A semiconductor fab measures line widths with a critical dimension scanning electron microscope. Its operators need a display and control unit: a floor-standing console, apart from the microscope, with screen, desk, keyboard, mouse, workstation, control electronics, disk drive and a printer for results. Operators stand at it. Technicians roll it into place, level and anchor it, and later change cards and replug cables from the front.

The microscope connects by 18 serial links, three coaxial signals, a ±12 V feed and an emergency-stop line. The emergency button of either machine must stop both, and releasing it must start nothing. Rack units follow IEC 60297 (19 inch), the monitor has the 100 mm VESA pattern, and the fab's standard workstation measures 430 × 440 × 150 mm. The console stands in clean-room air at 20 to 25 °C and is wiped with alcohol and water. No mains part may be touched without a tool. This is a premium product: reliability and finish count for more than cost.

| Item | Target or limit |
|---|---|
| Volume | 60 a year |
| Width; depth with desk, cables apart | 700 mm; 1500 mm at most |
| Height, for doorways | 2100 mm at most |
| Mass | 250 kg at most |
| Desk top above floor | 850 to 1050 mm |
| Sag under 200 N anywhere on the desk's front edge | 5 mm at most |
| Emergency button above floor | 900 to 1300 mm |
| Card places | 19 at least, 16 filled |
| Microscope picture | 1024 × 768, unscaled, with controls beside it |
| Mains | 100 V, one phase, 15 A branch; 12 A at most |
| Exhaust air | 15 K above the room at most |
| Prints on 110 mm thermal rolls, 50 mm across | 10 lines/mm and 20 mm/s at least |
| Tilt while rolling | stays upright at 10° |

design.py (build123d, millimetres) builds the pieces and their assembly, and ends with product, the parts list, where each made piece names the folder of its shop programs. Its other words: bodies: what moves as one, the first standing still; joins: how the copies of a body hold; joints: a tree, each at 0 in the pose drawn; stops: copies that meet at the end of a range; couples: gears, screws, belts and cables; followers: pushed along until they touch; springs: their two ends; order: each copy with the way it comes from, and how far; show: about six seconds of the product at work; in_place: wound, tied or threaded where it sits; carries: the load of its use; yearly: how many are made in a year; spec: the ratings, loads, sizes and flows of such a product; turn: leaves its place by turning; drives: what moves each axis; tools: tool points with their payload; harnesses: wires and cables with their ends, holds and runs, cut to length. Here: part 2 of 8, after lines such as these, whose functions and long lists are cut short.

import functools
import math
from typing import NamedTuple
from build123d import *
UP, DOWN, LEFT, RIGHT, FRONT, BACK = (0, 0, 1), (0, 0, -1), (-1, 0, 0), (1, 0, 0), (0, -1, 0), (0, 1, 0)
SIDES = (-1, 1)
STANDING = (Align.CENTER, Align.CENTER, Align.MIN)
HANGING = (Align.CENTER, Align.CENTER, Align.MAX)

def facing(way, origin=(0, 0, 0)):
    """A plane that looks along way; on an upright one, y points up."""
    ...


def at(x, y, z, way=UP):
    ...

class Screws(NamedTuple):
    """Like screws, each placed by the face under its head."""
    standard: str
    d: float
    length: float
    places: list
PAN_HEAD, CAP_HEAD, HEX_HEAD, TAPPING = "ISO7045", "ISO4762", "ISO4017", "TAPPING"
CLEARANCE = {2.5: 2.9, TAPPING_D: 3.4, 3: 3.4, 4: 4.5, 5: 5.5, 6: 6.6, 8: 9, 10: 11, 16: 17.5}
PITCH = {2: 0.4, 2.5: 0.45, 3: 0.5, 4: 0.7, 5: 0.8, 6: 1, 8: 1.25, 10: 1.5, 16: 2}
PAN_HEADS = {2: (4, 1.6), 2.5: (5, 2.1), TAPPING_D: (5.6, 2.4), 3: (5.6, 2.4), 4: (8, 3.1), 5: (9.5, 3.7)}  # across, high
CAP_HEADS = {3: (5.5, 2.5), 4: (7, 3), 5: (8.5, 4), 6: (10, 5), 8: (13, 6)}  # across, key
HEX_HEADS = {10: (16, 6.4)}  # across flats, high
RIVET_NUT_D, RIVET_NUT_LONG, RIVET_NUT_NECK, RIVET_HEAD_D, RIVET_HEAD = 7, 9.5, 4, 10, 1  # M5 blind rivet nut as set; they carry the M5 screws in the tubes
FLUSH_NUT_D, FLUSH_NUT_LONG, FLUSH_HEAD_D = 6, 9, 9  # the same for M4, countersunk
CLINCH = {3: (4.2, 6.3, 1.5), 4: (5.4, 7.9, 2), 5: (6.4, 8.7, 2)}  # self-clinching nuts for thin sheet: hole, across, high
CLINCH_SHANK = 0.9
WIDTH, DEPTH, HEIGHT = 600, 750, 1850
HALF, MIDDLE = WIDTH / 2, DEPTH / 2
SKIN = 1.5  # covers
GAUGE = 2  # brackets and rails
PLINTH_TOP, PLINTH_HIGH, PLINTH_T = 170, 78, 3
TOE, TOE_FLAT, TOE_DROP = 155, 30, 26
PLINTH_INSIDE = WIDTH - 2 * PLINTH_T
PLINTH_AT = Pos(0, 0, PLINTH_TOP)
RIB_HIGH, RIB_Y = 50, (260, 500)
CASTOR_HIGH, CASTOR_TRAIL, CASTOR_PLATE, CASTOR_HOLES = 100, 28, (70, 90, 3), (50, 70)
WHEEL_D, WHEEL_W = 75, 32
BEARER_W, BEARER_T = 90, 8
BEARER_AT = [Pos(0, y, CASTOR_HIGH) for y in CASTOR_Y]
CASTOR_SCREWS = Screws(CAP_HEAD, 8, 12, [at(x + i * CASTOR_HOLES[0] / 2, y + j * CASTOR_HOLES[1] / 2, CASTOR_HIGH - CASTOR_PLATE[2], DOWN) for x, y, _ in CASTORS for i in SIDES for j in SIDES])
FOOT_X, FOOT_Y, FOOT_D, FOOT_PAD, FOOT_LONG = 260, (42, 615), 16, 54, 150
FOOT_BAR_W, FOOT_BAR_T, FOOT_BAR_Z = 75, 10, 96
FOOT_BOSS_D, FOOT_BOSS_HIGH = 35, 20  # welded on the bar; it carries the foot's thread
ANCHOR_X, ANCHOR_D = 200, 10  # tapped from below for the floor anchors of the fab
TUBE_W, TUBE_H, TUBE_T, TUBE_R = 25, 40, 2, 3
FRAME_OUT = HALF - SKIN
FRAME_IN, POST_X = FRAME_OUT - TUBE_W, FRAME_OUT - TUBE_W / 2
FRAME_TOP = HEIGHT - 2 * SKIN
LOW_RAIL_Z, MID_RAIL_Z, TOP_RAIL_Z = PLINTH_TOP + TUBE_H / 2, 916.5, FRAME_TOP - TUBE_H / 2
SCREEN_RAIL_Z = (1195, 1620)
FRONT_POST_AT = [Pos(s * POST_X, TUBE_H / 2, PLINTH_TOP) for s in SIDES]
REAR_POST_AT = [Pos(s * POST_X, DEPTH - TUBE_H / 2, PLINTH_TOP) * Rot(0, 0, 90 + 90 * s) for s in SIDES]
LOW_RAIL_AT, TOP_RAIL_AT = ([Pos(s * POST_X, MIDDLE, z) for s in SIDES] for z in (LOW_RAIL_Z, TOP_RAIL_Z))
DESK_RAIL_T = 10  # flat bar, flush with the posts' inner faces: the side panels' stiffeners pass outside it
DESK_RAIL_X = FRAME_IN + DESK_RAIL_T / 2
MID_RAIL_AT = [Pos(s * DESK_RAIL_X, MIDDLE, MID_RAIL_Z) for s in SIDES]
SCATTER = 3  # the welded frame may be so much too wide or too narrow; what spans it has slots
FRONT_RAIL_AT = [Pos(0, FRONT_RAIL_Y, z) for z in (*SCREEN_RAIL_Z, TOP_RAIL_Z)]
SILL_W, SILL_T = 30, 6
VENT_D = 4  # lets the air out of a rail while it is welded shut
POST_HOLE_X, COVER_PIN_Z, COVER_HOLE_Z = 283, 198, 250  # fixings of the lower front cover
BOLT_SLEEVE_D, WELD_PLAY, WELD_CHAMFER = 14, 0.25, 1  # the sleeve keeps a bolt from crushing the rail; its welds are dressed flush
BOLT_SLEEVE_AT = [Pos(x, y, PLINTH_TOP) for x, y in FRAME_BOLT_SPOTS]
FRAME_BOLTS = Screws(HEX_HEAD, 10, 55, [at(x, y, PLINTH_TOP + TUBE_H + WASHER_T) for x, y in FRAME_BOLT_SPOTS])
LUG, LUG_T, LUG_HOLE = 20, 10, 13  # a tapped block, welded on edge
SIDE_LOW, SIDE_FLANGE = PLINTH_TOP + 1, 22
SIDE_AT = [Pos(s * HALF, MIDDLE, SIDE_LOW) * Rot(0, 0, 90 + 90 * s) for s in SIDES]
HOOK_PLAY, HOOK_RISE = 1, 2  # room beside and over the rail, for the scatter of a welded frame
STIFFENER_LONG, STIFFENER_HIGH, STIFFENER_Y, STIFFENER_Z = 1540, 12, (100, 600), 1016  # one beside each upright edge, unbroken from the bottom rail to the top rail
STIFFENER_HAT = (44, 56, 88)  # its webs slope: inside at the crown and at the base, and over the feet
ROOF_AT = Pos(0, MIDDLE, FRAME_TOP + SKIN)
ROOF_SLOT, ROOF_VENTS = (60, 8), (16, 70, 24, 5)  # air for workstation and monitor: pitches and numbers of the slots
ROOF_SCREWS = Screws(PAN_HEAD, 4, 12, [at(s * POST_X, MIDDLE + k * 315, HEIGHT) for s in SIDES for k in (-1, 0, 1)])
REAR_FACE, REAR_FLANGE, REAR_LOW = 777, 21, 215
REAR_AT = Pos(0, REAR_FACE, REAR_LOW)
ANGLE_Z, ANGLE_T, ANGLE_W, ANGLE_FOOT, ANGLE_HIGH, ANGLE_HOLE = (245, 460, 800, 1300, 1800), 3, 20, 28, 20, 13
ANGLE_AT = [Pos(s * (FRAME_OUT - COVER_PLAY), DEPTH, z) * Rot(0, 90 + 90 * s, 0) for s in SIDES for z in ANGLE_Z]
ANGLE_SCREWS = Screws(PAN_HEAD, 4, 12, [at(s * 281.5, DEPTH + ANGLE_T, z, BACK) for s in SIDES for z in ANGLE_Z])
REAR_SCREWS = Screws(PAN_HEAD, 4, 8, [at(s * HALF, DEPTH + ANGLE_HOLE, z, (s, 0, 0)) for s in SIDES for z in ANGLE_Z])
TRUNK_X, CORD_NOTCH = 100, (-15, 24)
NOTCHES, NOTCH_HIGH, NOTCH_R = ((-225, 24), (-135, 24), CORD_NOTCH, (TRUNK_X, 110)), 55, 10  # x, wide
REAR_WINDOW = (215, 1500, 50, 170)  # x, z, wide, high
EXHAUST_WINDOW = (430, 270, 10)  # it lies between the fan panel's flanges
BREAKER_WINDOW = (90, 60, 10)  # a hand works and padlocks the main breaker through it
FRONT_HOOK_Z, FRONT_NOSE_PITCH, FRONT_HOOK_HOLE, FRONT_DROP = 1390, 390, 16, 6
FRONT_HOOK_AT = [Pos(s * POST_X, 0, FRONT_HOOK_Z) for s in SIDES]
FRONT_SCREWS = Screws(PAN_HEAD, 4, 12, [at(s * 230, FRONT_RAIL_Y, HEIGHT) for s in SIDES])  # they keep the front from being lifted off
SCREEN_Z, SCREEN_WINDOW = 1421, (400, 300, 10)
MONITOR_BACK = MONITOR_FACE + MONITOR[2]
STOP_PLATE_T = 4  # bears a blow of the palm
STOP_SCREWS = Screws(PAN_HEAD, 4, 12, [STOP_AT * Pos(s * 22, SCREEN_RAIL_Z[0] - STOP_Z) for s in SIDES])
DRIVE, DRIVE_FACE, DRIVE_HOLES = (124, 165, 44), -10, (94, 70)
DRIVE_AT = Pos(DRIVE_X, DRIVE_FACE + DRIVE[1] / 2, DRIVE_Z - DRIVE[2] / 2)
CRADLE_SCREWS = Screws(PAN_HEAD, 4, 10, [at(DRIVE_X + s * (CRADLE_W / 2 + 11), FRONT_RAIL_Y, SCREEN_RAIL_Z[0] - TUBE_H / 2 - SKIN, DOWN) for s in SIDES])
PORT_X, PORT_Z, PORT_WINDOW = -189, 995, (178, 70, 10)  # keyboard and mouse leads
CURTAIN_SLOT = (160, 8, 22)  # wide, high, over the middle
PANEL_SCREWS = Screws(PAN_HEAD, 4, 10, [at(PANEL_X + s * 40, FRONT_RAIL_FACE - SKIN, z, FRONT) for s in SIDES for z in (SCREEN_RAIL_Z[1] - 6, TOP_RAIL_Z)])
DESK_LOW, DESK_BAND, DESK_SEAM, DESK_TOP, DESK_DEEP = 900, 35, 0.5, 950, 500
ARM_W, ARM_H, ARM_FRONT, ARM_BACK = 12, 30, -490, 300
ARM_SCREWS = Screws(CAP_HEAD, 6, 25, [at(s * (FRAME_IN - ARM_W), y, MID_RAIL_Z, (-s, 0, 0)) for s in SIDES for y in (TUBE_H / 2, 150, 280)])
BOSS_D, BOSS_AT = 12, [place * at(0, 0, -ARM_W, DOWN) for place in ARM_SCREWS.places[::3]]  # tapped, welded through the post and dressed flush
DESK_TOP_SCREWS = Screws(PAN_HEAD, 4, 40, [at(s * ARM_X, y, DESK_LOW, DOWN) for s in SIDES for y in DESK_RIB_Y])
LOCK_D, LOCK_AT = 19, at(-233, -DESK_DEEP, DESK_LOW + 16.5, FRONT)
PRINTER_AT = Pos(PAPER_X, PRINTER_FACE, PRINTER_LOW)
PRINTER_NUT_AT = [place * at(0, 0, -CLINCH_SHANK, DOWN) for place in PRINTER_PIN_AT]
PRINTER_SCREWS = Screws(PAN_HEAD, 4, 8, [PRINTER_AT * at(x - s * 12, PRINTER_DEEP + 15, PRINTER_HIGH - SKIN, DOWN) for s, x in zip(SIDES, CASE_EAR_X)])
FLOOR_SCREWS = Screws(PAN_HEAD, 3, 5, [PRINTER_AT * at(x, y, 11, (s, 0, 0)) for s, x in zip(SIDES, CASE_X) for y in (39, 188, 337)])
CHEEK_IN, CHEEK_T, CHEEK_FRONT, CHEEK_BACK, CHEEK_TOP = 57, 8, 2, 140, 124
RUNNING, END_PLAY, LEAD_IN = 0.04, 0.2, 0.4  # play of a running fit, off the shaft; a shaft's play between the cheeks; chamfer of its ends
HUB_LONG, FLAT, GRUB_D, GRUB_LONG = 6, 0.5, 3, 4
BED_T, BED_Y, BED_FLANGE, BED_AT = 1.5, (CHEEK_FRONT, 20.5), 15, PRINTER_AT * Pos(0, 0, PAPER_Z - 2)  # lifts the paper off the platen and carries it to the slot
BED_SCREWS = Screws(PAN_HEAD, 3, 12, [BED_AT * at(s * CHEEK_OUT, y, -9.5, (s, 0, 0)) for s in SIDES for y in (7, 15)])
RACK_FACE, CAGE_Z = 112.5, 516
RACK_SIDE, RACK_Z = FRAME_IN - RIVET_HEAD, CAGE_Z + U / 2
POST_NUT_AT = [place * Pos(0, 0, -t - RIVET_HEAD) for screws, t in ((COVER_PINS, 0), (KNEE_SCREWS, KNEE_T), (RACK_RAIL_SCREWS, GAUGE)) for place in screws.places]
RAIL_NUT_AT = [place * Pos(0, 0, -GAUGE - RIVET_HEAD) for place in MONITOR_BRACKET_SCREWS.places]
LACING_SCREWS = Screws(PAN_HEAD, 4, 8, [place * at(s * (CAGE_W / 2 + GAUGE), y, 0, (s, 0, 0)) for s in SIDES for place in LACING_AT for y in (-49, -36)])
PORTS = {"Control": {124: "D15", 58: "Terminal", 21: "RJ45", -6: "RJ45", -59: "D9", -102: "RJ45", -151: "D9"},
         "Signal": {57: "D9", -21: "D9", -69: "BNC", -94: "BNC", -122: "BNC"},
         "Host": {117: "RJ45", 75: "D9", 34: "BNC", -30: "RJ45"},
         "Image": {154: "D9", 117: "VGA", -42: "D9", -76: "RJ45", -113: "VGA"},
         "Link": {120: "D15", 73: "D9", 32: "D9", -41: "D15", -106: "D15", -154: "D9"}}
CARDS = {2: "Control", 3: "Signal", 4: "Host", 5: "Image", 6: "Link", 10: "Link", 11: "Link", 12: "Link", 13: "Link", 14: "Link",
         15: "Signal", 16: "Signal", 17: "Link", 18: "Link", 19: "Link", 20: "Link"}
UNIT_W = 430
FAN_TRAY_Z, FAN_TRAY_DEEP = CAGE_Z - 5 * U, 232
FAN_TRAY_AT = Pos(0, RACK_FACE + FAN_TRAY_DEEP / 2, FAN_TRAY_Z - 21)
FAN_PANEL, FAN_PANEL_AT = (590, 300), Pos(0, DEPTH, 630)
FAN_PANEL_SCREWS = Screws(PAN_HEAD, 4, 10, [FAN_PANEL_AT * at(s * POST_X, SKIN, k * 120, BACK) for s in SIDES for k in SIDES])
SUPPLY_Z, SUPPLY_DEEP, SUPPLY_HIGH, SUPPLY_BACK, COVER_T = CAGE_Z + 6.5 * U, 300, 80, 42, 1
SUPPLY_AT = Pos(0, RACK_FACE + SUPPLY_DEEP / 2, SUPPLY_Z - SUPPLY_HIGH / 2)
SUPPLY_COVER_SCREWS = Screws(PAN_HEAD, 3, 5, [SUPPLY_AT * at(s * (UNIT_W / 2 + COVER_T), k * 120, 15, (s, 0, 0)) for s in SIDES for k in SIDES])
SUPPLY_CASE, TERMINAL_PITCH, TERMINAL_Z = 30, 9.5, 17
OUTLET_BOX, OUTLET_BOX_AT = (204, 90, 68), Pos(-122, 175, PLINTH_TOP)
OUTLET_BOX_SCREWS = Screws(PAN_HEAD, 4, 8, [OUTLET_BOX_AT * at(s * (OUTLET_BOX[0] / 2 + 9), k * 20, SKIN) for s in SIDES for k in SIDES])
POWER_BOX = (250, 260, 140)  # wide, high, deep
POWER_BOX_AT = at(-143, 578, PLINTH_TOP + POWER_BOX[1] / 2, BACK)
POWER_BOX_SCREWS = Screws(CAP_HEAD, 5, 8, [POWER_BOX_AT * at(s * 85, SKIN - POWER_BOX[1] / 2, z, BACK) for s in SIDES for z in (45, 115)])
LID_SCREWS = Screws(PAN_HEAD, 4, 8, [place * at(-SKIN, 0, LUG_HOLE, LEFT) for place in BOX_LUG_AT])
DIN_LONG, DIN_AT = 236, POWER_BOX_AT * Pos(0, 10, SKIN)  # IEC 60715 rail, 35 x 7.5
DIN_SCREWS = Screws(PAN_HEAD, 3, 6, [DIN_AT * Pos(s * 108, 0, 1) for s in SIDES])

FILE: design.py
# Along the rail, across it, deep, height of the nose, depth of the shoulders
DIN_SIZES = {"End stop": (8, 44, 30, 30, 22), "Breaker": (35.6, 85, 68, 45, 44), "Contactor": (45, 85, 97, 51, 68), "Safety relay": (22.5, 100, 115, 80, 95),
             "Control supply": (40, 90, 100, 80, 90), "Rail terminal": (18.6, 48, 42, 26, 31.5), "Signal terminal": (15.6, 68, 58, 30, 50)}
# The rows of terminals on top of a device, and as many under it: depth, poles, pitch
DIN_TERMINALS = {"Breaker": [(24, 2, 17.8)], "Contactor": [(30, 3, 13), (62, 4, 9)], "Safety relay": [(48, 4, 5), (68, 4, 5), (88, 4, 5)],
                 "Control supply": [(82, 4, 6.35)], "Rail terminal": [(26, 3, 6.2)], "Signal terminal": [(26, 3, 5.2), (46, 3, 5.2)]}
DIN_ROW, DIN_ROW_END = ["End stop", "Signal terminal", "Contactor", "Safety relay", "Control supply", "Rail terminal", "Rail terminal", "End stop"], 98
# The main breaker stands on a bracket, so that its nose and toggle come through the lid and its terminals stay under it
BREAKER_BRACKET, BREAKER_BRACKET_AT = (44, 64, 64.5), DIN_AT * Pos(-96, 0)  # wide, span, high
BREAKER_BRACKET_SCREWS = Screws(PAN_HEAD, 3, 6, [BREAKER_BRACKET_AT * Pos(i * 13, j * 50, SKIN) for i in SIDES for j in SIDES])
BREAKER_RAIL_AT = BREAKER_BRACKET_AT * Pos(0, 0, BREAKER_BRACKET[2] + SKIN)
BREAKER_RAIL_SCREWS = Screws(PAN_HEAD, 3, 6, [BREAKER_RAIL_AT * Pos(s * 13, 0, 1) for s in SIDES])
BREAKER_AT = BREAKER_RAIL_AT * Pos(0, 0, 2)
FILTER, FILTER_HOLES, FILTER_AT, FILTER_TABS = (64, 45, 38), 75, POWER_BOX_AT * Pos(-13, -96, SKIN), {"L": (11, 0), "N": (-11, 0)}
FILTER_END_AT = [FILTER_AT * at(s * FILTER[0] / 2, 0, 24, (s, 0, 0)) for s in SIDES]  # line, load
INLET_CUTS = {"C13": (27.5, 20), "C19": (32.5, 24.5)}  # IEC 60320 C14 and C20, by the plug that each takes
INLET_RIM, INLET_DEEP, INLET_TABS = 3, 16, {"L": (-7, -2), "N": (7, -2), "PE": (0, 2)}  # seen from outside with earth up, line is the left pin
INLET_AT = at(POWER_BOX_AT.position.X + POWER_BOX[0] / 2, 612, 392, RIGHT)
# The mains cord is anchored to the box's wall: two halves squeeze its 7.1 sheath, so that no pull reaches the plug
CORD_CLAMP, CORD_GRIP, CORD_CLAMP_AT = (30, 16, 14), 6.5, at(INLET_AT.position.X, 698, 236, RIGHT) * Rot(0, 0, 90)
CORD_SCREWS = Screws(CAP_HEAD, 4, 20, [CORD_CLAMP_AT * Pos(s * 10, 0, CORD_CLAMP[2]) for s in SIDES])
SUPPLY_INLET_AT = SUPPLY_AT * at(-111, SUPPLY_DEEP / 2, 20, BACK)  # the supply unit unplugs here and at the backplane
FILTER_SCREWS = Screws(PAN_HEAD, 3, 6, [FILTER_AT * Pos(s * FILTER_HOLES / 2, 0, 1) for s in SIDES])
BRIDGE_HIGH, BRIDGE_AT = 40, [Pos(TRUNK_X, y, PLINTH_TOP) for y in (378, 523, 668)]  # they carry the trunk
BRIDGE_SCREWS = Screws(PAN_HEAD, 4, 8, [place * Pos(0, s * 42, SKIN) for place in BRIDGE_AT for s in SIDES])
EARTH_BAR, EARTH_BAR_AT = (20, 150, 8), Pos(225, 620, PLINTH_TOP)
EARTH_BAR_SCREWS = Screws(PAN_HEAD, 5, 16, [EARTH_BAR_AT * Pos(0, s * 65, EARTH_BAR[2]) for s in SIDES])
EARTH_SEAT_AT = [EARTH_BAR_AT * Pos(0, 22 * k, EARTH_BAR[2]) for k in range(-2, 3)]
RING_T, TEETH_D, TEETH_T = 0.8, 10, 0.6  # each earth lead's ring lies under the captive toothed washer of its nut or screw
EARTH_SCREWS = Screws(PAN_HEAD, 5, 8, [place * Pos(0, 0, RING_T + TEETH_T) for place in EARTH_SEAT_AT])
# Glands, grommets and earth studs: what each sits in or on, and where
GLAND_D, GLAND_HOLE, GLAND_HIGH, GLAND_THREAD, GLAND_NUT, GLAND_GRIP = 16, 16.2, 23, 7, (22, 5), 7.2
GLANDS = {**{name: ("Power box-1", POWER_BOX_AT * at(x, y, 0, DOWN)) for name, x, y in (("outlets out", 68, -78), ("supply out", 100, -78), ("control", 2, 108), ("main unit", 2, -57))},
          "outlets in": ("Outlet box-1", OUTLET_BOX_AT * at(-75, OUTLET_BOX[1] / 2, 45, BACK))}
GROMMET_HOLE, GROMMET_BORE, GROMMET_LONG, GROMMET_BARB = 20, 16, 7, 0.5
GROMMETS = {"5 V": ("Supply chassis-1", SUPPLY_AT * at(-153, SUPPLY_DEEP / 2, 20, BACK)), "12 V": ("Supply chassis-1", SUPPLY_AT * at(57, SUPPLY_DEEP / 2, 20, BACK)),
            "tray": ("Fan tray-1", FAN_TRAY_AT * at(70, FAN_TRAY_DEEP / 2, 22, BACK))}
STUD_D, STUD_LONG, STUD_FLANGE, STUD_NUT = 5, 12, (20, 1.2), (8, 4.7)
STUDS = {**{name: ("Power box-1", POWER_BOX_AT * at(x, k * (POWER_BOX[1] / 2 - SKIN), z, (0, -k, 0))) for name, x, k, z in (("inlet", -85, 1, 100), ("terminals", 85, 1, 100), ("control supply", -20, -1, 115))},
         "power box": ("Power box-1", POWER_BOX_AT * at(-POWER_BOX[0] / 2, -40, 80, LEFT)),
         **{name: ("Outlet box-1", OUTLET_BOX_AT * at(s * 25, 25, OUTLET_BOX[2] - SKIN, DOWN)) for name, s in zip(("outlet feed", "outlets"), SIDES)},
         "supply feed": ("Supply chassis-1", SUPPLY_AT * Pos(-72, 130, SKIN)), "supplies": ("Supply chassis-1", SUPPLY_AT * Pos(190, -65, SKIN)),
         "plinth": ("Plinth deck-1", Pos(190, 470, PLINTH_TOP)), "frame": ("Bottom rail-2", at(FRAME_IN, 440, LOW_RAIL_Z, LEFT)),
         "post": ("Right post-1", at(FRAME_IN, TUBE_H / 2, 1040, LEFT)), "desk": ("Desk tray-1", Pos(120, -130, DESK_LOW + SKIN)),
         "left rail": ("Bottom rail-1", at(-FRAME_IN, 440, LOW_RAIL_Z, RIGHT)), "left side": ("Side panel-1", at(-FRAME_OUT, 450, 300, RIGHT)),
         "right side": ("Side panel-2", at(FRAME_OUT, 470, 300, LEFT)), "rear cover": ("Rear cover-1", at(225, REAR_FACE - SKIN, 330, FRONT)),
         "top rail": ("Top rail-2", at(FRAME_IN, 560, TOP_RAIL_Z, LEFT)), "roof": ("Roof-1", at(200, 560, FRAME_TOP, DOWN)),
         "front": ("Front cap-1", at(-100, -12, HEIGHT - SKIN, DOWN)), "head rail": ("Head rail-1", at(20, TUBE_H, TOP_RAIL_Z, BACK)),
         "rack": ("Rack rail-2", at(256, RACK_FACE + GAUGE, 240, BACK)), "right rail": ("Bottom rail-2", at(FRAME_IN, 200, LOW_RAIL_Z, LEFT))}


def terminal_y(wide, k):
    return 3 - wide / 2 + (k + 0.5) * TERMINAL_PITCH


def din_places(name):
    widths = [DIN_SIZES[n][0] for n in DIN_ROW]
    return [BREAKER_AT] if name == "Breaker" else [DIN_AT * Pos(DIN_ROW_END - sum(widths[k:]) + widths[k] / 2, 0, 2) for k, n in enumerate(DIN_ROW) if n == name]


# ---- Workstation
DECK_DEEP, DECK_AT = 560, Pos(0, 420, MID_RAIL_Z + TUBE_H / 2 + GAUGE)
DECK_SCREWS = Screws(PAN_HEAD, 4, 10, [DECK_AT * Pos(s * DESK_RAIL_X, k * 200) for s in SIDES for k in (-1, 0, 1)])
COMPUTER, COMPUTER_AT = (430, 440, 150), DECK_AT * Pos(0, -35)
STRAP_SCREWS = Screws(PAN_HEAD, 4, 8, [COMPUTER_AT * Pos(s * (COMPUTER[0] / 2 + 16), k * 12, SKIN) for s in SIDES for k in SIDES])
PAD, PAD_ROOM = (300, 30, 6), 4  # the strap squeezes a foam pad on to the case
STRAP_HIGH = COMPUTER[2] + PAD_ROOM
CHOCK, CHOCK_PLAY = (200, 26, 24), 0.5  # an angle at each end of the case, its foot under it between the case's feet: wide, foot, high
CHOCK_AT = [COMPUTER_AT * Rot(0, 0, turn) * Pos(0, COMPUTER[1] / 2 + CHOCK_PLAY) for turn in (180, 0)]
CHOCK_SCREWS = Screws(PAN_HEAD, 4, 8, [place * Pos(s * 80, -14, GAUGE) for place in CHOCK_AT for s in SIDES])


# ---- Nuts in tubes and sheets: what each sits in, and where
def nuts_for(screws, hosts, grip, way=DOWN):
    """A nut so far under each head; the hosts share the screws in turn."""
    return [(hosts[k * len(hosts) // len(screws.places)], place * at(0, 0, -grip, way)) for k, place in enumerate(screws.places)]


def places_of(fittings):
    return [place for _, place in fittings.values()]


FLUSH_NUTS = dict(enumerate([
    *nuts_for(ROOF_SCREWS, ["Top rail-1", "Top rail-2"], 2 * SKIN, UP), *nuts_for(FAN_PANEL_SCREWS, ["Rear post-1", "Rear post-2"], SKIN, UP),
    *nuts_for(ANGLE_SCREWS, ["Rear post-1", "Rear post-2"], ANGLE_T, UP), *nuts_for(PANEL_SCREWS, ["Upper screen rail-1", "Head rail-1"] * 2, SKIN, UP),
    *nuts_for(STOP_SCREWS, ["Lower screen rail-1"], STOP_PLATE_T, UP), *nuts_for(CRADLE_SCREWS, ["Lower screen rail-1"], SKIN, UP),
    *nuts_for(FRONT_SCREWS, ["Head rail-1"], 2 * SKIN, UP)]))
CLINCH_NUTS = {
    3: dict(enumerate([*nuts_for(FLOOR_SCREWS, ["Printer floor-1"], 2 * SKIN), *nuts_for(BED_SCREWS, ["Paper bed-1"], CHEEK_T + BED_T),
                       *nuts_for(SUPPLY_COVER_SCREWS, ["Supply chassis-1"], COVER_T + SKIN), *(nut for screws in (DIN_SCREWS, FILTER_SCREWS) for nut in nuts_for(screws, ["Power box-1"], 1 + SKIN)),
                       *nuts_for(BREAKER_BRACKET_SCREWS, ["Power box-1"], 2 * SKIN), *nuts_for(BREAKER_RAIL_SCREWS, ["Breaker bracket-1"], 1 + SKIN)])),
    4: dict(enumerate([*nuts_for(STRAP_SCREWS, ["Computer deck-1"], SKIN + GAUGE), *nuts_for(CHOCK_SCREWS, ["Computer deck-1"], 2 * GAUGE),
                       *nuts_for(CORD_SCREWS, ["Power box-1"], CORD_CLAMP[2] + SKIN),
                       *nuts_for(DESK_TOP_SCREWS, ["Desk rib-1", "Desk rib-2", "Desk rib-3"] * 2, SKIN + ARM_H + GAUGE),
                       *nuts_for(LACING_SCREWS, ["Lacing bar-1", "Lacing bar-2", "Lacing bar-3"] * 2, 2 * GAUGE),
                       *nuts_for(PRINTER_SCREWS, ["Desk tray-1"], 2 * SKIN), *(("Desk tray-1", place) for place in PRINTER_NUT_AT),
                       *(nut for screws in (OUTLET_BOX_SCREWS, BRIDGE_SCREWS) for nut in nuts_for(screws, ["Plinth deck-1"], SKIN + PLINTH_T))])),
    5: dict(enumerate([*nuts_for(POWER_BOX_SCREWS, ["Plinth deck-1"], SKIN + PLINTH_T), *nuts_for(EARTH_BAR_SCREWS, ["Plinth deck-1"], EARTH_BAR[2] + PLINTH_T)]))}

# ---- Cables. A card's socket is (slot, height over the middle of the cage); a way is the points through which a cable is led.
PLUG_OUT = {"D9": 42, "D15": 42, "VGA": 42, "BNC": 34, "RJ45": 28}
MAINS_PLUG_LONG, PLUG_GRIP = 34, 0.01  # a plug is so tight on each side
TERMINAL_LONG = {"ferrule": 5, "fork": 11, "ring M5": 11, "spade 6.3": 12}
TRUNK_D = (34, 37, 37)  # across the bundle, on each bridge
TRUNK_HOOD, TRUNK_GLAND, TRUNK_MODULE, TRUNK_FRAMES = (132, 90, 96), 30, (14.6, 34), (6, 2)  # size 48 B: two frames of six modules
TRUNK_PLUG_AT = at(10, 200, HEIGHT - SKIN + TRUNK_HOOD[1] / 2, RIGHT)
TRUNK_WAY = [(100, 790, 240), (100, 868, 350), (100, 872, 830), (80, 815, 1760), (50, 785, 1865), "roof", (-195, 520, 1915), (-236, 410, 1912), (-236, 320, 1888), (-195, 228, 1880), (-100, 200, 1890)]
TRUNK_TAPE = (-90, 640, HEIGHT + 17)
# The mains cord keeps apart from the trunk, leaves by a notch of its own and goes on along the floor
MAINS_WAY = [(62, 612, 386), (76, 618, 352), (52, 632, 326), (6, 650, 300), (-8, 662, 256), "clamp", (-12, 745, 236), (-15, 785, 230), (-15, 815, 170), (-15, 822, 50), (-15, 850, 8), (-15, 900, 4)]
FORK_AHEAD = 27  # a second tie at the front of the first bridge keeps the branches off its edge
COLUMN_PORT = (15, -21)  # the column's amplifiers get their supply from the card whose three coaxes carry video, x scan and y scan
# To the main unit: socket, colour of the cable or "loom" for a screened cable whose coloured, twisted cores lie open in the bay, way to the place where it joins a bundle
TRUNK = [((10, -106), "loom", [(-27, 50, 392), (-35, 56, 340), (-20, 54, 295), (25, 52, 270), (40, 54, 232), (38, 80, 200), (34, 118, 192), "floor 1"]),
         ((18, -154), "loom", [(150, 44, 345), (178, 40, 290), (176, 48, 232), (156, 76, 198), (160, 120, 190), "floor 3"]),
         ((19, -106), "loom", [(168, 42, 385), (188, 32, 300), (192, 34, 228), (160, 62, 200), (166, 125, 180), "floor 3"]),
         ((19, -154), "loom", [(176, 44, 348), (204, 36, 290), (206, 38, 222), (178, 72, 200), (172, 120, 194), "floor 3"]),
         ((20, -154), "loom", [(196, 46, 345), (222, 44, 285), (224, 48, 222), (194, 78, 192), (180, 120, 186), "floor 3"]),
         ((5, -42), "white", [(-127, 28, 420), (-129, 26, 270), (-150, 36, 208), (-205, 66, 190), (-250, 110, 186), "left floor 1"]),
         ((6, -154), "white", [(-97, 30, 345), (-82, 20, 305), "left pair"]),
         ((10, -41), "white", [(-27, 30, 440), (-42, 22, 355), (-58, 20, 300), "left pair"]),
         ((10, -154), "white", [(-14, 36, 352), "middle low"]),
         ((11, 120), "white", [(-14, 26, 600), (-18, 20, 540), "middle high"]),
         ((11, 73), "white", [(-4, 30, 560), "middle high"]),
         ((12, 120), "grey", [(18, 28, 595), (4, 24, 540), "middle high"]),
         ((14, -41), "black", [(60, 30, 435), (58, 30, 350), "centre"]),
         ((15, -69), "grey", [(76, 32, 410), (72, 24, 345), "centre"]),
         ((15, -94), "black", [(90, 40, 390), (84, 38, 340), "centre"]),
         ((15, -122), "black", [(80, 47, 362), (76, 44, 330), "centre"]),
         (COLUMN_PORT, "black", [(68, 22, 455), (65, 20, 400), (64, 22, 345), "centre"]),
         ((17, 120), "blue", [(114, 22, 590), (122, 10, 490), (136, 10, 420), "right bunch"]),
         ((17, 73), "white", [(126, 22, 558), (146, 2, 490), (152, 8, 425), "right bunch"]),
         ((18, 32), "white", [(147, 26, 512), (160, 20, 435), "right bunch"]),
         ((17, -154), "grey", [(120, 38, 335), (122, 48, 265), (126, 90, 205), (146, 140, 180), "floor 3"]),
         ((20, -106), "white", [(200, 34, 380), (244, 28, 290), (232, 30, 208), (214, 85, 180), (198, 140, 177), "floor 3"])]
# The bundles, from the bridges forward, and the places in the bay where cables are tied together
BUNDLES = [["bridge 3", "bridge 2", "bridge 1", "fork"], ["fork", (86, 300, 226), (38, 242, 194), "floor 1"], ["fork", (99, 300, 223), (96, 242, 192), "floor 2"], ["fork", (114, 300, 226), (158, 242, 194), "floor 3"],
           ["bridge 2", (86, 482, 228), (48, 455, 208), (8, 447, 188), "left floor 4", "left floor 3", "left floor 2", "left floor 1"],
           ["left floor 1", (-254, 90, 182), (-208, 36, 186), (-140, 18, 188), (-90, 18, 218), "left pair"],
           ["floor 1", (18, 125, 186), (8, 62, 202), (2, 24, 248), "middle low", (-4, 22, 400), "middle high"],
           ["floor 2", (84, 135, 186), (70, 80, 198), (68, 36, 238), "centre"], ["floor 2", (102, 130, 182), (106, 70, 196), (128, 22, 222), (153, 14, 295), "right bunch"]]
BUNDLE_TIES = {"left pair": (-70, 20, 262), "middle high": (-12, 22, 485), "middle low": (0, 22, 305), "centre": (70, 32, 290), "right bunch": (152, 16, 365)}
# From card to card: the two sockets and the way
PATCHES = [((3, 57), (13, 32), [(-140, 22, 556), (-90, -2, 536), (-20, -2, 532), (28, 16, 540)]),
           ((3, -21), (15, 57), [(-148, 20, 470), (-95, -2, 436), (-20, -4, 445), (50, 6, 515)]),
           ((17, -41), (18, -41), [(120, 38, 464), (112, 22, 426), (98, 18, 360), (83, 12, 290), (84, 10, 256), (105, 10, 242), (124, 12, 262), (118, 16, 325), (124, 20, 385), (135, 22, 428), (141, 38, 464)])]
# The control card's own sockets stand empty. Over the bus it commands the main unit through the link cards, whose handshake lines carry the interlocks, and meets the workstation at the image card
NETWORK_PORT, VIDEO_PORT = (5, -76), (5, -113)  # the video goes to the workstation's frame grabber, which averages it and shows it in a window of 1024 x 768
# Sockets of the bought units: wide, high, deep, how far the plug stands out
JACKS = {"C13": (25, 17, 17, 44), "C19": (29.5, 21.5, 18, 52), "D-sub 15": (25, 8, 6, 34), "RJ45": (12, 7, 13, 22), "USB-A": (13, 5, 12, 24), "USB-B": (9, 8, 9, 26)}
COMPUTER_JACKS = {name: (by, COMPUTER_AT * at(x, COMPUTER[1] / 2, z, BACK)) for name, by, x, z in (
    ("keyboard", "USB-A", -185, 30), ("mouse", "USB-A", -185, 50), ("network", "RJ45", -155, 70), ("image", "D-sub 15", -120, 35),
    ("drive", "USB-A", -70, 115), ("screen", "D-sub 15", -20, 85), ("printer", "USB-A", -70, 60), ("mains", "C13", 188, 100))}
MONITOR_JACKS = {"screen": ("D-sub 15", at(-110, MONITOR_BACK, SCREEN_Z - 120, BACK)), "mains": ("C13", at(150, MONITOR_BACK, SCREEN_Z - 120, BACK))}
DRIVE_JACKS = {"drive": ("USB-B", DRIVE_AT * at(0, DRIVE[1] / 2, DRIVE[2] / 2, BACK))}
# Headers on the boards: reference, x, y
HEADER_ROW, HEADER_PEG = -168, 3
BACKPLANE_HEADERS = {"status": ("J33", -185, HEADER_ROW), "5 V": ("J34", -110, HEADER_ROW), "printer": ("J35", -20, HEADER_ROW), "rear fans": ("J36", 10, HEADER_ROW),
                     "tray fans": ("J37", 70, HEADER_ROW), "12 V": ("J38", 105, HEADER_ROW)}
LACED_X = {**{name: x for name, (_, x, _) in BACKPLANE_HEADERS.items()}, "mains": -65}
DRIVER_HEADERS = {"24 V": ("J1", 38, 55), "USB": ("J2", 15, 53), "head": ("J3", -25, -56), "stepper": ("J4", -50, -30), "paper": ("J5", 12, -57), "lever": ("J6", 26, -57), "front": ("J7", 46, -42)}
INDICATOR_HEADER, FRONT_HEADER = ("J1", 20, -58), ("J1", 0, -28)


def mount_row(name, host, first, count, pitch):
    return {f"{name} {k + 1}": (host, first * Pos(0, k * pitch)) for k in range(count)}


def on_plinth(name, *spots):
    return {f"{name} {k}": ("Plinth deck-1", Pos(x, y, PLINTH_TOP) * Rot(0, 0, turn)) for k, (x, y, turn) in enumerate(spots, 1)}


# Tie mounts: what each is stuck to, and where; the cables run along its y
MOUNTS = {**on_plinth("floor", (25, 190, 0), (95, 190, 0), (170, 190, 0)), **on_plinth("cords", (10, 44, 90), (150, 44, 90)),
          **on_plinth("left floor", (-258, 150, 0), (-232, 285, -25), (-148, 390, -50), (-30, 440, -80)),
          **mount_row("left rack", "Rack rail-1", at(GAUGE - RACK_SIDE, 75, 560, RIGHT), 3, 125), **mount_row("right rack", "Rack rail-2", at(RACK_SIDE - GAUGE, 75, 340, LEFT), 2, 470),
          **mount_row("left deck", "Computer deck-1", DECK_AT * Pos(-258, -190), 4, 130), **mount_row("right deck", "Computer deck-1", DECK_AT * Pos(258, -190), 4, 130),
          **mount_row("control deck", "Computer deck-1", DECK_AT * at(-200, 20, -GAUGE, DOWN), 3, 100), **mount_row("printer deck", "Computer deck-1", DECK_AT * at(-60, 40, -GAUGE, DOWN), 3, 110),
          **mount_row("cord post", "Right post-1", at(POST_X, TUBE_H, 1110, BACK), 2, 120), **mount_row("control post", "Right post-1", at(FRAME_IN, TUBE_H / 2, 1290, LEFT), 3, 115),
          **mount_row("desk", "Desk tray-1", Pos(LOCK_AT.position.X, -20, DESK_LOW + SKIN), 4, -120),
          **{f"desk {name}": ("Desk tray-1", Pos(x, y, DESK_LOW + SKIN) * Rot(0, 0, turn)) for name, x, y, turn in (("middle", 50, -300, 0), ("right", 185, -35, -60))},
          "keyboard post": ("Left post-1", at(-FRAME_IN, TUBE_H - 14, PORT_Z + CURTAIN_SLOT[2], RIGHT) * Rot(0, 0, 90)),
          "under desk": ("Desk tray-1", at(-150, -15, DESK_LOW, DOWN)),
          **{f"strap {side}": ("Computer strap-1", COMPUTER_AT * Pos(x, 0, STRAP_HIGH + SKIN)) for side, x in (("left", -80), ("right", -35))},
          **mount_row("power box", "Power box-1", POWER_BOX_AT * at(100, 35, 0, DOWN), 2, -70),
          **{f"supply {name}": ("Supply chassis-1", SUPPLY_AT * at(UNIT_W / 2 - SKIN, y, z, LEFT) * Rot(0, 0, 90)) for name, y, z in (("mains", -10, 59), ("24 V", 20, 42))},
          "printer": ("Printer floor-1", PRINTER_AT * Pos(85, 175, SKIN)), "stepper": ("Printer floor-1", PRINTER_AT * Pos(-26, 170, SKIN)),
          "fan panel": ("Fan panel-1", FAN_PANEL_AT * at(0, 0, 125, FRONT)), "fan tray": ("Fan tray-1", FAN_TRAY_AT * Pos(-40, 85, SKIN) * Rot(0, 0, 90)),
          **{f"rail {side}": ("Lower screen rail-1", at(x, TUBE_H, SCREEN_RAIL_Z[0], BACK) * Rot(0, 0, 90)) for side, x in (("left", -150), ("middle", 90), ("right", 200))},
          "rail top": ("Upper screen rail-1", at(231, TUBE_H, SCREEN_RAIL_Z[1], BACK))}
PLUGGED = [*(port for port, _, _ in TRUNK), *(port for a, b, _ in PATCHES for port in (a, b)), NETWORK_PORT, VIDEO_PORT]


def plugs_of(kind):
    return [(n, z) for n, z in PLUGGED if PORTS[CARDS[n]][z] == kind]


# ======== Features that many pieces share

def fold(points, t, r=None):
    """Section of a folded sheet. The points follow one face, the metal lies to their left; r is the inside radius, t if left out."""
    r = r or t
    spots = [Vector(*p) for p in points]
    ways = [(b - a).normalized() for a, b in zip(spots, spots[1:])]
    lefts = [Vector(-w.Y, w.X) for w in ways]
    others = [p + (a + b) * (t / (1 + a.dot(b))) for p, a, b in zip(spots, [lefts[0], *lefts], [*lefts, lefts[-1]])]
    with BuildSketch() as section:
        with BuildLine():
            Polyline(*spots, *others[::-1], close=True)
        make_face()
        for spot, other, a, b in zip(spots[1:], others[1:], ways, ways[1:]):
            outer, inner = (spot, other) if a.cross(b).Z > 0 else (other, spot)
            fillet(section.vertices().sort_by_distance(inner)[0], r)
            fillet(section.vertices().sort_by_distance(outer)[0], r + t)
    return section.sketch


def hat(inside, high, foot, t):
    """A hat section whose feet lie on v = 0; inside and high are the room under it."""
    w = inside / 2
    return fold([(-w - foot, 0), (-w, 0), (-w, high), (w, high), (w, 0), (w + foot, 0)], t)


def pan(plane, length, width, t, left=0, right=0, near=0, far=0, r=None, feet=0):
    """Adds a sheet whose outside lies on the plane, with flanges of those heights at -x, +x, -y and +y. Corners close to 0.4; feet turn out from left and right."""
    zone = (r or t) + t
    x0, x1 = -length / 2 + zone * bool(left), length / 2 - zone * bool(right)
    y0, y1 = -width / 2 + zone * bool(near), width / 2 - zone * bool(far)
    with BuildPart() as sheet:
        block((x0, x1), (y0, y1), (0, t))
        for high, way, edge, middle, span in ((left, LEFT, length / 2, (0, (y0 + y1) / 2), y1 - y0), (right, RIGHT, length / 2, (0, (y0 + y1) / 2), y1 - y0),
                                              (near, FRONT, width / 2, ((x0 + x1) / 2, 0), x1 - x0), (far, BACK, width / 2, ((x0 + x1) / 2, 0), x1 - x0)):
            if high:
                end = [(edge, high - t), (edge + feet, high - t)] if feet and way[0] else [(edge, high)]
                across = Plane(middle, x_dir=way, z_dir=Vector(way).cross(Vector(UP)))
                extrude(across * fold([(edge - zone - 1, 0), (edge, 0), *end], t, r), amount=span / 2, both=True)
        for s, high in zip(SIDES, (near, far)):
            if high:
                block((-length / 2, length / 2), (s * width / 2, s * (width / 2 - t)), (zone, high))
        for s, high in zip(SIDES, (left, right)):
            if high:
                block((s * length / 2, s * (length / 2 - t)), (-width / 2 + (t + 0.4) * bool(near), width / 2 - (t + 0.4) * bool(far)), (zone, high - zone * bool(feet)))
    add(plane * sheet.part)


def block(xs, ys, zs, mode=Mode.ADD):
    with Locations((min(xs), min(ys), min(zs))):
        Box(*(abs(b - a) for a, b in (xs, ys, zs)), align=Align.MIN, mode=mode)


def rod(d, z0, z1, mode=Mode.ADD):
    with Locations((0, 0, z0)):
        Cylinder(d / 2, z1 - z0, align=STANDING, mode=mode)


def drill(piece, where, places, d, depth, sink=None):
    """Holes down from those of the product's places that meet the piece, which stands at where; sink is the width of a countersink."""
    room = piece.part.bounding_box()
    near = []
    for place in places:
        own = where.inverse() * place
        ends = own.position, (own * Pos(0, 0, -depth)).position
        if all(min(a, b) < high and max(a, b) > low for a, b, low, high in zip(*ends, room.min, room.max)):
            near.append(own)
    with Locations(*near):
        Cylinder(d / 2, depth, align=HANGING, mode=Mode.SUBTRACT)
        if sink:
            Cone(0, sink / 2, sink / 2, align=HANGING, mode=Mode.SUBTRACT)


def clear(piece, where, *sets):
    for screws in sets:
        drill(piece, where, screws.places, CLEARANCE[screws.d], screws.length)

def slots(where, screws, along, play=SCATTER / 2):
    """Clearance slots in which each screw has that play both ways along a direction of the product."""
    wide = CLEARANCE[screws.d]
    planes = [Plane(where.inverse() * Location(Plane(place.position, along, place.z_axis.direction))) for place in screws.places]
    with BuildSketch(*planes) as outline:
        SlotOverall(wide + 2 * play, wide)
    extrude(outline.sketch, amount=-screws.length, mode=Mode.SUBTRACT)


def tap(piece, where, *sets):
    for screws in sets:
        drill(piece, where, screws.places, screws.d, screws.length + 2)


def flush_seats(piece, where):
    drill(piece, where, places_of(FLUSH_NUTS), FLUSH_NUT_D, RIVET_NUT_NECK, FLUSH_HEAD_D)


def clinch_holes(piece, where, *sets):
    for screws in sets:
        drill(piece, where, screws.places, CLINCH[screws.d][0], screws.length)


def weld_seats(piece, where, places, d, long):
    """Holes through both walls of a tube for sleeves that stand on those places, chamfered for a weld that is dressed flush."""
    ends = [place * end for place in places for end in (at(0, 0, 0, DOWN), Pos(0, 0, long))]
    drill(piece, where, ends, d + WELD_PLAY, 2 * TUBE_T, d + WELD_PLAY + 2 * WELD_CHAMFER)


def tap_blind(piece, where, *sets):
    """The thread goes two pitches past the screw, the core hole five."""
    for screws in sets:
        pitch = PITCH[screws.d]
        drill(piece, where, screws.places, screws.d, screws.length + 2 * pitch)
        drill(piece, where, screws.places, screws.d - pitch, screws.length + 5 * pitch)


def tube(plane, w, h, start, end):
    with BuildSketch(plane.offset(start)) as section:
        RectangleRounded(w, h, TUBE_R)
        RectangleRounded(w - 2 * TUBE_T, h - 2 * TUBE_T, TUBE_R - TUBE_T, mode=Mode.SUBTRACT)
    extrude(section.sketch, amount=end - start)


def jacks(where, sockets):
    for by, place in sockets.values():
        with Locations(where.inverse() * place):
            Box(*JACKS[by][:3], align=HANGING, mode=Mode.SUBTRACT)
            if by == "C13":  # pins of an IEC 60320 C14 inlet
                with Locations((-7, -2, -2), (0, 2, -2), (7, -2, -2)):
                    Box(2, 4, JACKS[by][2] - 2, align=HANGING)
            if by == "C19":  # and of a C20
                with Locations((-6.5, -4, -2), (0, 4, -2), (6.5, -4, -2)):
                    Box(5, 2, JACKS[by][2] - 2, align=HANGING)


def hexagon(flats, z0, z1):
    with BuildSketch(Plane.XY.offset(z0)) as section:
        RegularPolygon(flats / 2, 6, major_radius=False)
    extrude(section.sketch, amount=z1 - z0)


# ======== Standard parts

@functools.cache
def make_screw(standard, d, length):
    with BuildPart() as screw:
        if standard in (PAN_HEAD, TAPPING):
            across, high = PAN_HEADS[d]
            rod(across, 0, high)
            chamfer(screw.edges().sort_by(Axis.Z)[-1], high / 2)
            for turn in (0, 90):
                with Locations(Pos(0, 0, high) * Rot(0, 0, turn)):
                    Box(across / 2, d / 5, high, mode=Mode.SUBTRACT)
        elif standard == CAP_HEAD:
            across, key = CAP_HEADS[d]
            rod(across, 0, d)
            with BuildSketch(Plane.XY.offset(d)):
                RegularPolygon(key / 2, 6, major_radius=False)
            extrude(amount=-0.55 * d, mode=Mode.SUBTRACT)
        else:
            hexagon(HEX_HEADS[d][0], 0, HEX_HEADS[d][1])
        rod(d, -length, 0)
    return screw.part


def fitted(screws):
    return [place * make_screw(*screws[:3]) for place in screws.places]


def make_nut(d, flats, high):
    with BuildPart() as nut:
        hexagon(flats, 0, high)
        rod(d, 0, high, Mode.SUBTRACT)
    return nut.part


def make_ring(bore, outside, high):
    with BuildPart() as ring:
        rod(outside, 0, high)
        rod(bore, 0, high, Mode.SUBTRACT)
    return ring.part


def with_teeth(fastener):
    """A nut or screw with its captive toothed washer."""
    with BuildPart() as toothed:
        with BuildSketch():
            Circle(TEETH_D / 2)
            Circle(STUD_D / 2, mode=Mode.SUBTRACT)
            with PolarLocations(TEETH_D / 2, 8):
                Rectangle(2.4, 1.6, mode=Mode.SUBTRACT)
        extrude(amount=-TEETH_T)
        add(fastener)
    return toothed.part


def make_earth_nut():
    return with_teeth(make_nut(STUD_D, *STUD_NUT))


def make_earth_screw():
    return with_teeth(make_screw(*EARTH_SCREWS[:3]))


def make_rivet_nut():
    with BuildPart() as nut:
        rod(RIVET_HEAD_D, 0, RIVET_HEAD)
        rod(RIVET_NUT_D, -RIVET_NUT_LONG, 0)
        rod(9.4, -TUBE_T - 1.2, -TUBE_T)  # the neck, folded behind the wall
        Hole(2.5)
        rod(5.6, -RIVET_NUT_NECK, RIVET_HEAD, Mode.SUBTRACT)
    return nut.part


def make_flush_nut():
    with BuildPart() as nut:
        rod(FLUSH_NUT_D, -FLUSH_NUT_LONG, 0)
        Cone(FLUSH_NUT_D / 2, FLUSH_HEAD_D / 2, (FLUSH_HEAD_D - FLUSH_NUT_D) / 2, align=HANGING)
        rod(8.1, -TUBE_T - 1, -TUBE_T)  # the neck, folded behind the wall
        Hole(2)
        rod(4.7, -RIVET_NUT_NECK, 0, Mode.SUBTRACT)
    return nut.part


def make_clinch_nut(d):
    hole, across, high = CLINCH[d]
    with BuildPart() as nut:
        rod(across, 0, high)
        rod(hole, -CLINCH_SHANK, 0)
        Hole(d / 2)
    return nut.part


def make_shoulder_screw(d, long, thread, thread_long, relief=None):
    relief = relief or 3 * PITCH[thread]
    with BuildPart() as screw:
        rod(thread, -thread_long, -relief)
        chamfer(screw.edges().sort_by(Axis.Z)[0], 0.6 * PITCH[thread])
        rod(0.772 * thread, -relief, 0)
        rod(d, 0, long - d / 3)
        rod(0.94 * d, long - d / 3, long)  # grinding relief
        rod(1.5 * d + 1, long, long + 0.75 * d)
        chamfer(screw.edges().sort_by(Axis.Z)[-1], 0.4)
        with BuildSketch(Plane.XY.offset(long + 0.75 * d)):
            RegularPolygon(d / 4, 6, major_radius=False)
        extrude(amount=-0.4 * d, mode=Mode.SUBTRACT)
    return screw.part


def make_set_screw():
    with BuildPart() as screw:
        rod(GRUB_D, -GRUB_LONG, 0)
        with BuildSketch():
            RegularPolygon(0.75, 6, major_radius=False)
        extrude(amount=-1.5, mode=Mode.SUBTRACT)
    return screw.part


# ======== Plinth

PLINTH_OUTLINE = [(DEPTH, -PLINTH_HIGH), (DEPTH, 0), (-TOE_FLAT, 0), (-TOE, -TOE_DROP), (-TOE, -PLINTH_HIGH)]


def make_plinth_deck():
    with BuildPart() as deck:
        extrude(Plane.YZ * fold(PLINTH_OUTLINE, PLINTH_T), amount=PLINTH_INSIDE / 2, both=True)
        clear(deck, PLINTH_AT, FRAME_BOLTS)
        clinch_holes(deck, PLINTH_AT, OUTLET_BOX_SCREWS, POWER_BOX_SCREWS, EARTH_BAR_SCREWS, BRIDGE_SCREWS)
    return deck.part


def make_plinth_side():
    with BuildPart() as side:
        with BuildSketch(Plane.YZ) as outline:
            Polygon(*PLINTH_OUTLINE, align=None)
            fillet(outline.vertices().filter_by_position(Axis.Y, -TOE_DROP, 0), 2 * PLINTH_T)
            with Locations(*[(y, FOOT_BAR_Z + FOOT_BAR_T - PLINTH_TOP) for y in FOOT_Y]):
                Rectangle(FOOT_BAR_W + 0.4, FOOT_BAR_T + 0.3, align=(Align.CENTER, Align.MAX), mode=Mode.SUBTRACT)
        extrude(amount=PLINTH_T / 2, both=True)
    return side.part


def make_plinth_rib():
    with BuildPart() as rib:
        Box(PLINTH_INSIDE, PLINTH_T, RIB_HIGH, align=HANGING)
    return rib.part


def make_castor_bearer():
    with BuildPart() as bearer:
        Box(PLINTH_INSIDE, BEARER_W, BEARER_T, align=STANDING)
        tap(bearer, BEARER_AT[0], CASTOR_SCREWS)
    return bearer.part


def make_foot_bar():
    with BuildPart() as bar:
        Box(WIDTH, FOOT_BAR_W, FOOT_BAR_T, align=STANDING)
        with GridLocations(2 * FOOT_X, 0, 2, 1):
            Hole(CLEARANCE[FOOT_D] / 2)
        with GridLocations(2 * ANCHOR_X, 0, 2, 1):
            Hole(ANCHOR_D / 2)
    return bar.part


def make_foot_boss():
    return make_ring(FOOT_D, FOOT_BOSS_D, FOOT_BOSS_HIGH)


def make_foot():
    with BuildPart() as foot:
        with BuildSketch(Plane.XZ):
            Polygon((0, 0), (FOOT_PAD / 2, 0), (FOOT_PAD / 2, 5), (14, 13), (0, 13), align=None)
        revolve(axis=Axis.Z)
        hexagon(24, 13, 25)
        rod(FOOT_D, 25, FOOT_LONG)
    return foot.part


def make_castor_plate():
    with BuildPart() as plate:
        with BuildSketch():
            RectangleRounded(*CASTOR_PLATE[:2], 8)
            with GridLocations(*CASTOR_HOLES, 2, 2):
                Circle(CLEARANCE[8] / 2, mode=Mode.SUBTRACT)
        extrude(amount=-CASTOR_PLATE[2])
        rod(58, -12, -CASTOR_PLATE[2])  # ball race
        rod(12, -16, -12)  # king pin
        rod(18, -18, -15.1)
    return plate.part


def make_castor_fork(brake=False):
    axle, inside, leg = (CASTOR_TRAIL, WHEEL_D / 2 - CASTOR_HIGH), WHEEL_W / 2 + 2, 3
    with BuildPart() as fork:
        rod(60, -15, -12)
        rod(12.1, -15, -12, Mode.SUBTRACT)
        with BuildSketch(Plane.XZ.offset(inside), Plane.XZ.offset(-inside - leg)) as legs:
            Polygon((-21, -15), (-14, -42), (axle[0] - 8, axle[1] - 13), (axle[0] + 16, axle[1] - 9), (21, -15), align=None)
            fillet(legs.vertices().filter_by_position(Axis.Y, -CASTOR_HIGH, -20), 10)
        extrude(amount=leg)
        with Locations(at(axle[0], 0, axle[1], FRONT)):
            Cylinder(5, 2 * inside)
            for s in SIDES:
                rod(16, *sorted((s * (inside + leg), s * (inside + leg + 8))))
        if brake:  # a rocker on the axle, with a tread at each end
            with BuildSketch(facing(FRONT, (axle[0], -inside - leg, axle[1]))):
                Polygon((-40, 4), (-14, -13), (14, -13), (40, -10), (40, -2), (12, 13), (-40, 12), align=None)
            extrude(amount=2.5)
            for x, z in ((-40, 9.5), (20, -9)):
                block((axle[0] + x, axle[0] + x + 20), (-inside - leg - 16, -inside - leg), (axle[1] + z, axle[1] + z + 2.5))
    return fork.part


def make_castor_wheel():
    with BuildPart() as wheel:
        with Locations(facing(FRONT)):
            Cylinder(WHEEL_D / 2, WHEEL_W)
            fillet(wheel.edges().filter_by(GeomType.CIRCLE), 4)
            Cylinder(11, WHEEL_W + 3.6)
            Hole(5.05)
    return wheel.part


# ======== Frame

def make_left_post():
    with BuildPart() as post:
        tube(Plane.XY, TUBE_W, TUBE_H, 0, FRAME_TOP - PLINTH_TOP)
        drill(post, FRONT_POST_AT[0], [FRONT_HOOK_AT[0] * at(0, 0, k * FRONT_NOSE_PITCH, FRONT) for k in (-1, 0, 1)], FRONT_HOOK_HOLE, TUBE_T)
        drill(post, FRONT_POST_AT[0], POST_NUT_AT, RIVET_NUT_D, RIVET_NUT_NECK)
        weld_seats(post, FRONT_POST_AT[0], BOSS_AT, BOSS_D, TUBE_W)
        drill(post, FRONT_POST_AT[0], [at(-POST_X, 0, COVER_HOLE_Z, FRONT)], 6, 5)
    return post.part


def make_right_post():
    with BuildPart() as post:
        mirror(make_left_post(), Plane.YZ)
    return post.part


def make_rear_post():
    """Drilled on both narrow faces, so that it serves on either side."""
    with BuildPart() as post:
        tube(Plane.XY, TUBE_W, TUBE_H, 0, FRAME_TOP - PLINTH_TOP)
        for where in REAR_POST_AT:
            flush_seats(post, where)
    return post.part


def side_rail():
    tube(Plane.XZ, TUBE_W, TUBE_H, TUBE_H - MIDDLE, MIDDLE - TUBE_H)


def make_bottom_rail():
    with BuildPart() as rail:
        side_rail()
        weld_seats(rail, LOW_RAIL_AT[0], BOLT_SLEEVE_AT, BOLT_SLEEVE_D, TUBE_H)
        with Locations((0, 60)):
            rod(VENT_D, -TUBE_H, 0, Mode.SUBTRACT)
    return rail.part


def make_bolt_sleeve():
    return make_ring(CLEARANCE[10], BOLT_SLEEVE_D, TUBE_H)


def make_arm_boss():
    with BuildPart() as boss:
        rod(BOSS_D, 0, TUBE_W)
        chamfer(boss.edges().sort_by(Axis.Z)[-1], LEAD_IN)
        Hole(ARM_SCREWS.d / 2)
    return boss.part


def make_desk_rail():
    with BuildPart() as rail:
        Box(DESK_RAIL_T, DEPTH - 2 * TUBE_H, TUBE_H)
        tap(rail, MID_RAIL_AT[0], ARM_SCREWS)
        tap_blind(rail, MID_RAIL_AT[0], DECK_SCREWS)
    return rail.part


def make_top_rail():
    with BuildPart() as rail:
        side_rail()
        flush_seats(rail, TOP_RAIL_AT[0])
    return rail.part


def cross_rail():
    tube(Plane.YZ, TUBE_W, TUBE_H, -FRAME_IN, FRAME_IN)


def front_rail(where, nuts=()):
    with BuildPart() as rail:
        cross_rail()
        flush_seats(rail, where)
        if nuts:
            drill(rail, where, nuts, RIVET_NUT_D, RIVET_NUT_NECK)
    return rail.part


def make_rear_rail():
    with BuildPart() as rail:
        cross_rail()
        rod(VENT_D, -TUBE_H, 0, Mode.SUBTRACT)
    return rail.part


def make_lower_screen_rail():
    return front_rail(FRONT_RAIL_AT[0], RAIL_NUT_AT)


def make_upper_screen_rail():
    return front_rail(FRONT_RAIL_AT[1], RAIL_NUT_AT)


def make_head_rail():
    return front_rail(FRONT_RAIL_AT[2])


def make_sill():
    with BuildPart() as sill:
        Box(2 * FRAME_IN, SILL_W, SILL_T, align=STANDING)
    return sill.part


def make_lug():
    with BuildPart() as lug:
        block((0, LUG_T), (-LUG / 2, LUG / 2), (0, LUG))
        with Locations(at(0, 0, LUG_HOLE, LEFT)):
            Hole(LID_SCREWS.d / 2)
    return lug.part


def make_cover_angle():
    with BuildPart() as angle:
        extrude(fold([(0, ANGLE_HIGH), (0, 0), (ANGLE_FOOT, 0)], ANGLE_T), amount=ANGLE_W / 2, both=True)
        slots(ANGLE_AT[0], ANGLE_SCREWS, RIGHT, SCATTER / 2 + 0.5)
        tap(angle, ANGLE_AT[0], REAR_SCREWS)
    return angle.part


# ======== Covers

def make_side_panel():
    high = HEIGHT - SIDE_LOW
    with BuildPart() as panel:
        extrude(Plane.XZ * fold([(SIDE_FLANGE, high), (0, high), (0, 0)], SKIN), amount=MIDDLE, both=True)
        clear(panel, SIDE_AT[0], ROOF_SCREWS)
    return panel.part


def rail_hook(reach, rise, lip):
    with BuildPart() as hook:
        extrude(Plane.XZ * fold([(0, 30), (0, rise), (reach + HOOK_PLAY, rise), (reach + HOOK_PLAY, -lip)], SKIN), amount=30, both=True)
    return hook.part


def make_panel_hook():
    return rail_hook(TUBE_W, HOOK_RISE, 12)


def make_cover_hook():
    return rail_hook(REAR_FACE - SKIN - DEPTH + TUBE_W, 0, 9)


def make_panel_stiffener():
    (crown, base, wide), high = (size / 2 for size in STIFFENER_HAT), STIFFENER_HIGH - SKIN
    with BuildPart() as stiffener:
        extrude(Plane.YX * fold([(-wide, 0), (-base, 0), (-crown, high), (crown, high), (base, 0), (wide, 0)], SKIN), amount=STIFFENER_LONG / 2, both=True)
    return stiffener.part


def make_roof():
    with BuildPart() as roof:
        extrude(Plane.YZ * fold([(MIDDLE + 2 * SKIN, -20), (MIDDLE + 2 * SKIN, 0), (-MIDDLE, 0)], SKIN), amount=HALF - 2 * SKIN, both=True)
        with BuildSketch(), GridLocations(*ROOF_VENTS):
            SlotOverall(*ROOF_SLOT, rotation=90)
        extrude(amount=-SKIN, mode=Mode.SUBTRACT)
        slots(ROOF_AT, ROOF_SCREWS, RIGHT)
        slots(ROOF_AT, FRONT_SCREWS, BACK)
    return roof.part


def make_rear_cover():
    high = HEIGHT - REAR_LOW
    with BuildPart() as cover:
        pan(facing(FRONT, (0, 0, high / 2)), WIDTH, high, SKIN, left=REAR_FLANGE, right=REAR_FLANGE, far=REAR_FLANGE)
        with BuildSketch(facing(FRONT, (0, 0, -REAR_LOW))):
            for x, wide in NOTCHES:
                with Locations((x, REAR_LOW)):
                    RectangleRounded(wide, 2 * NOTCH_HIGH, NOTCH_R)
            with Locations(REAR_WINDOW[:2]):
                RectangleRounded(*REAR_WINDOW[2:], 5)
            for place, window in ((FAN_PANEL_AT, EXHAUST_WINDOW), (BREAKER_AT, BREAKER_WINDOW)):
                with Locations((place.position.X, place.position.Z)):
                    RectangleRounded(*window)
        extrude(amount=SKIN, mode=Mode.SUBTRACT)
        slots(REAR_AT, REAR_SCREWS, UP, SCATTER)
    return cover.part
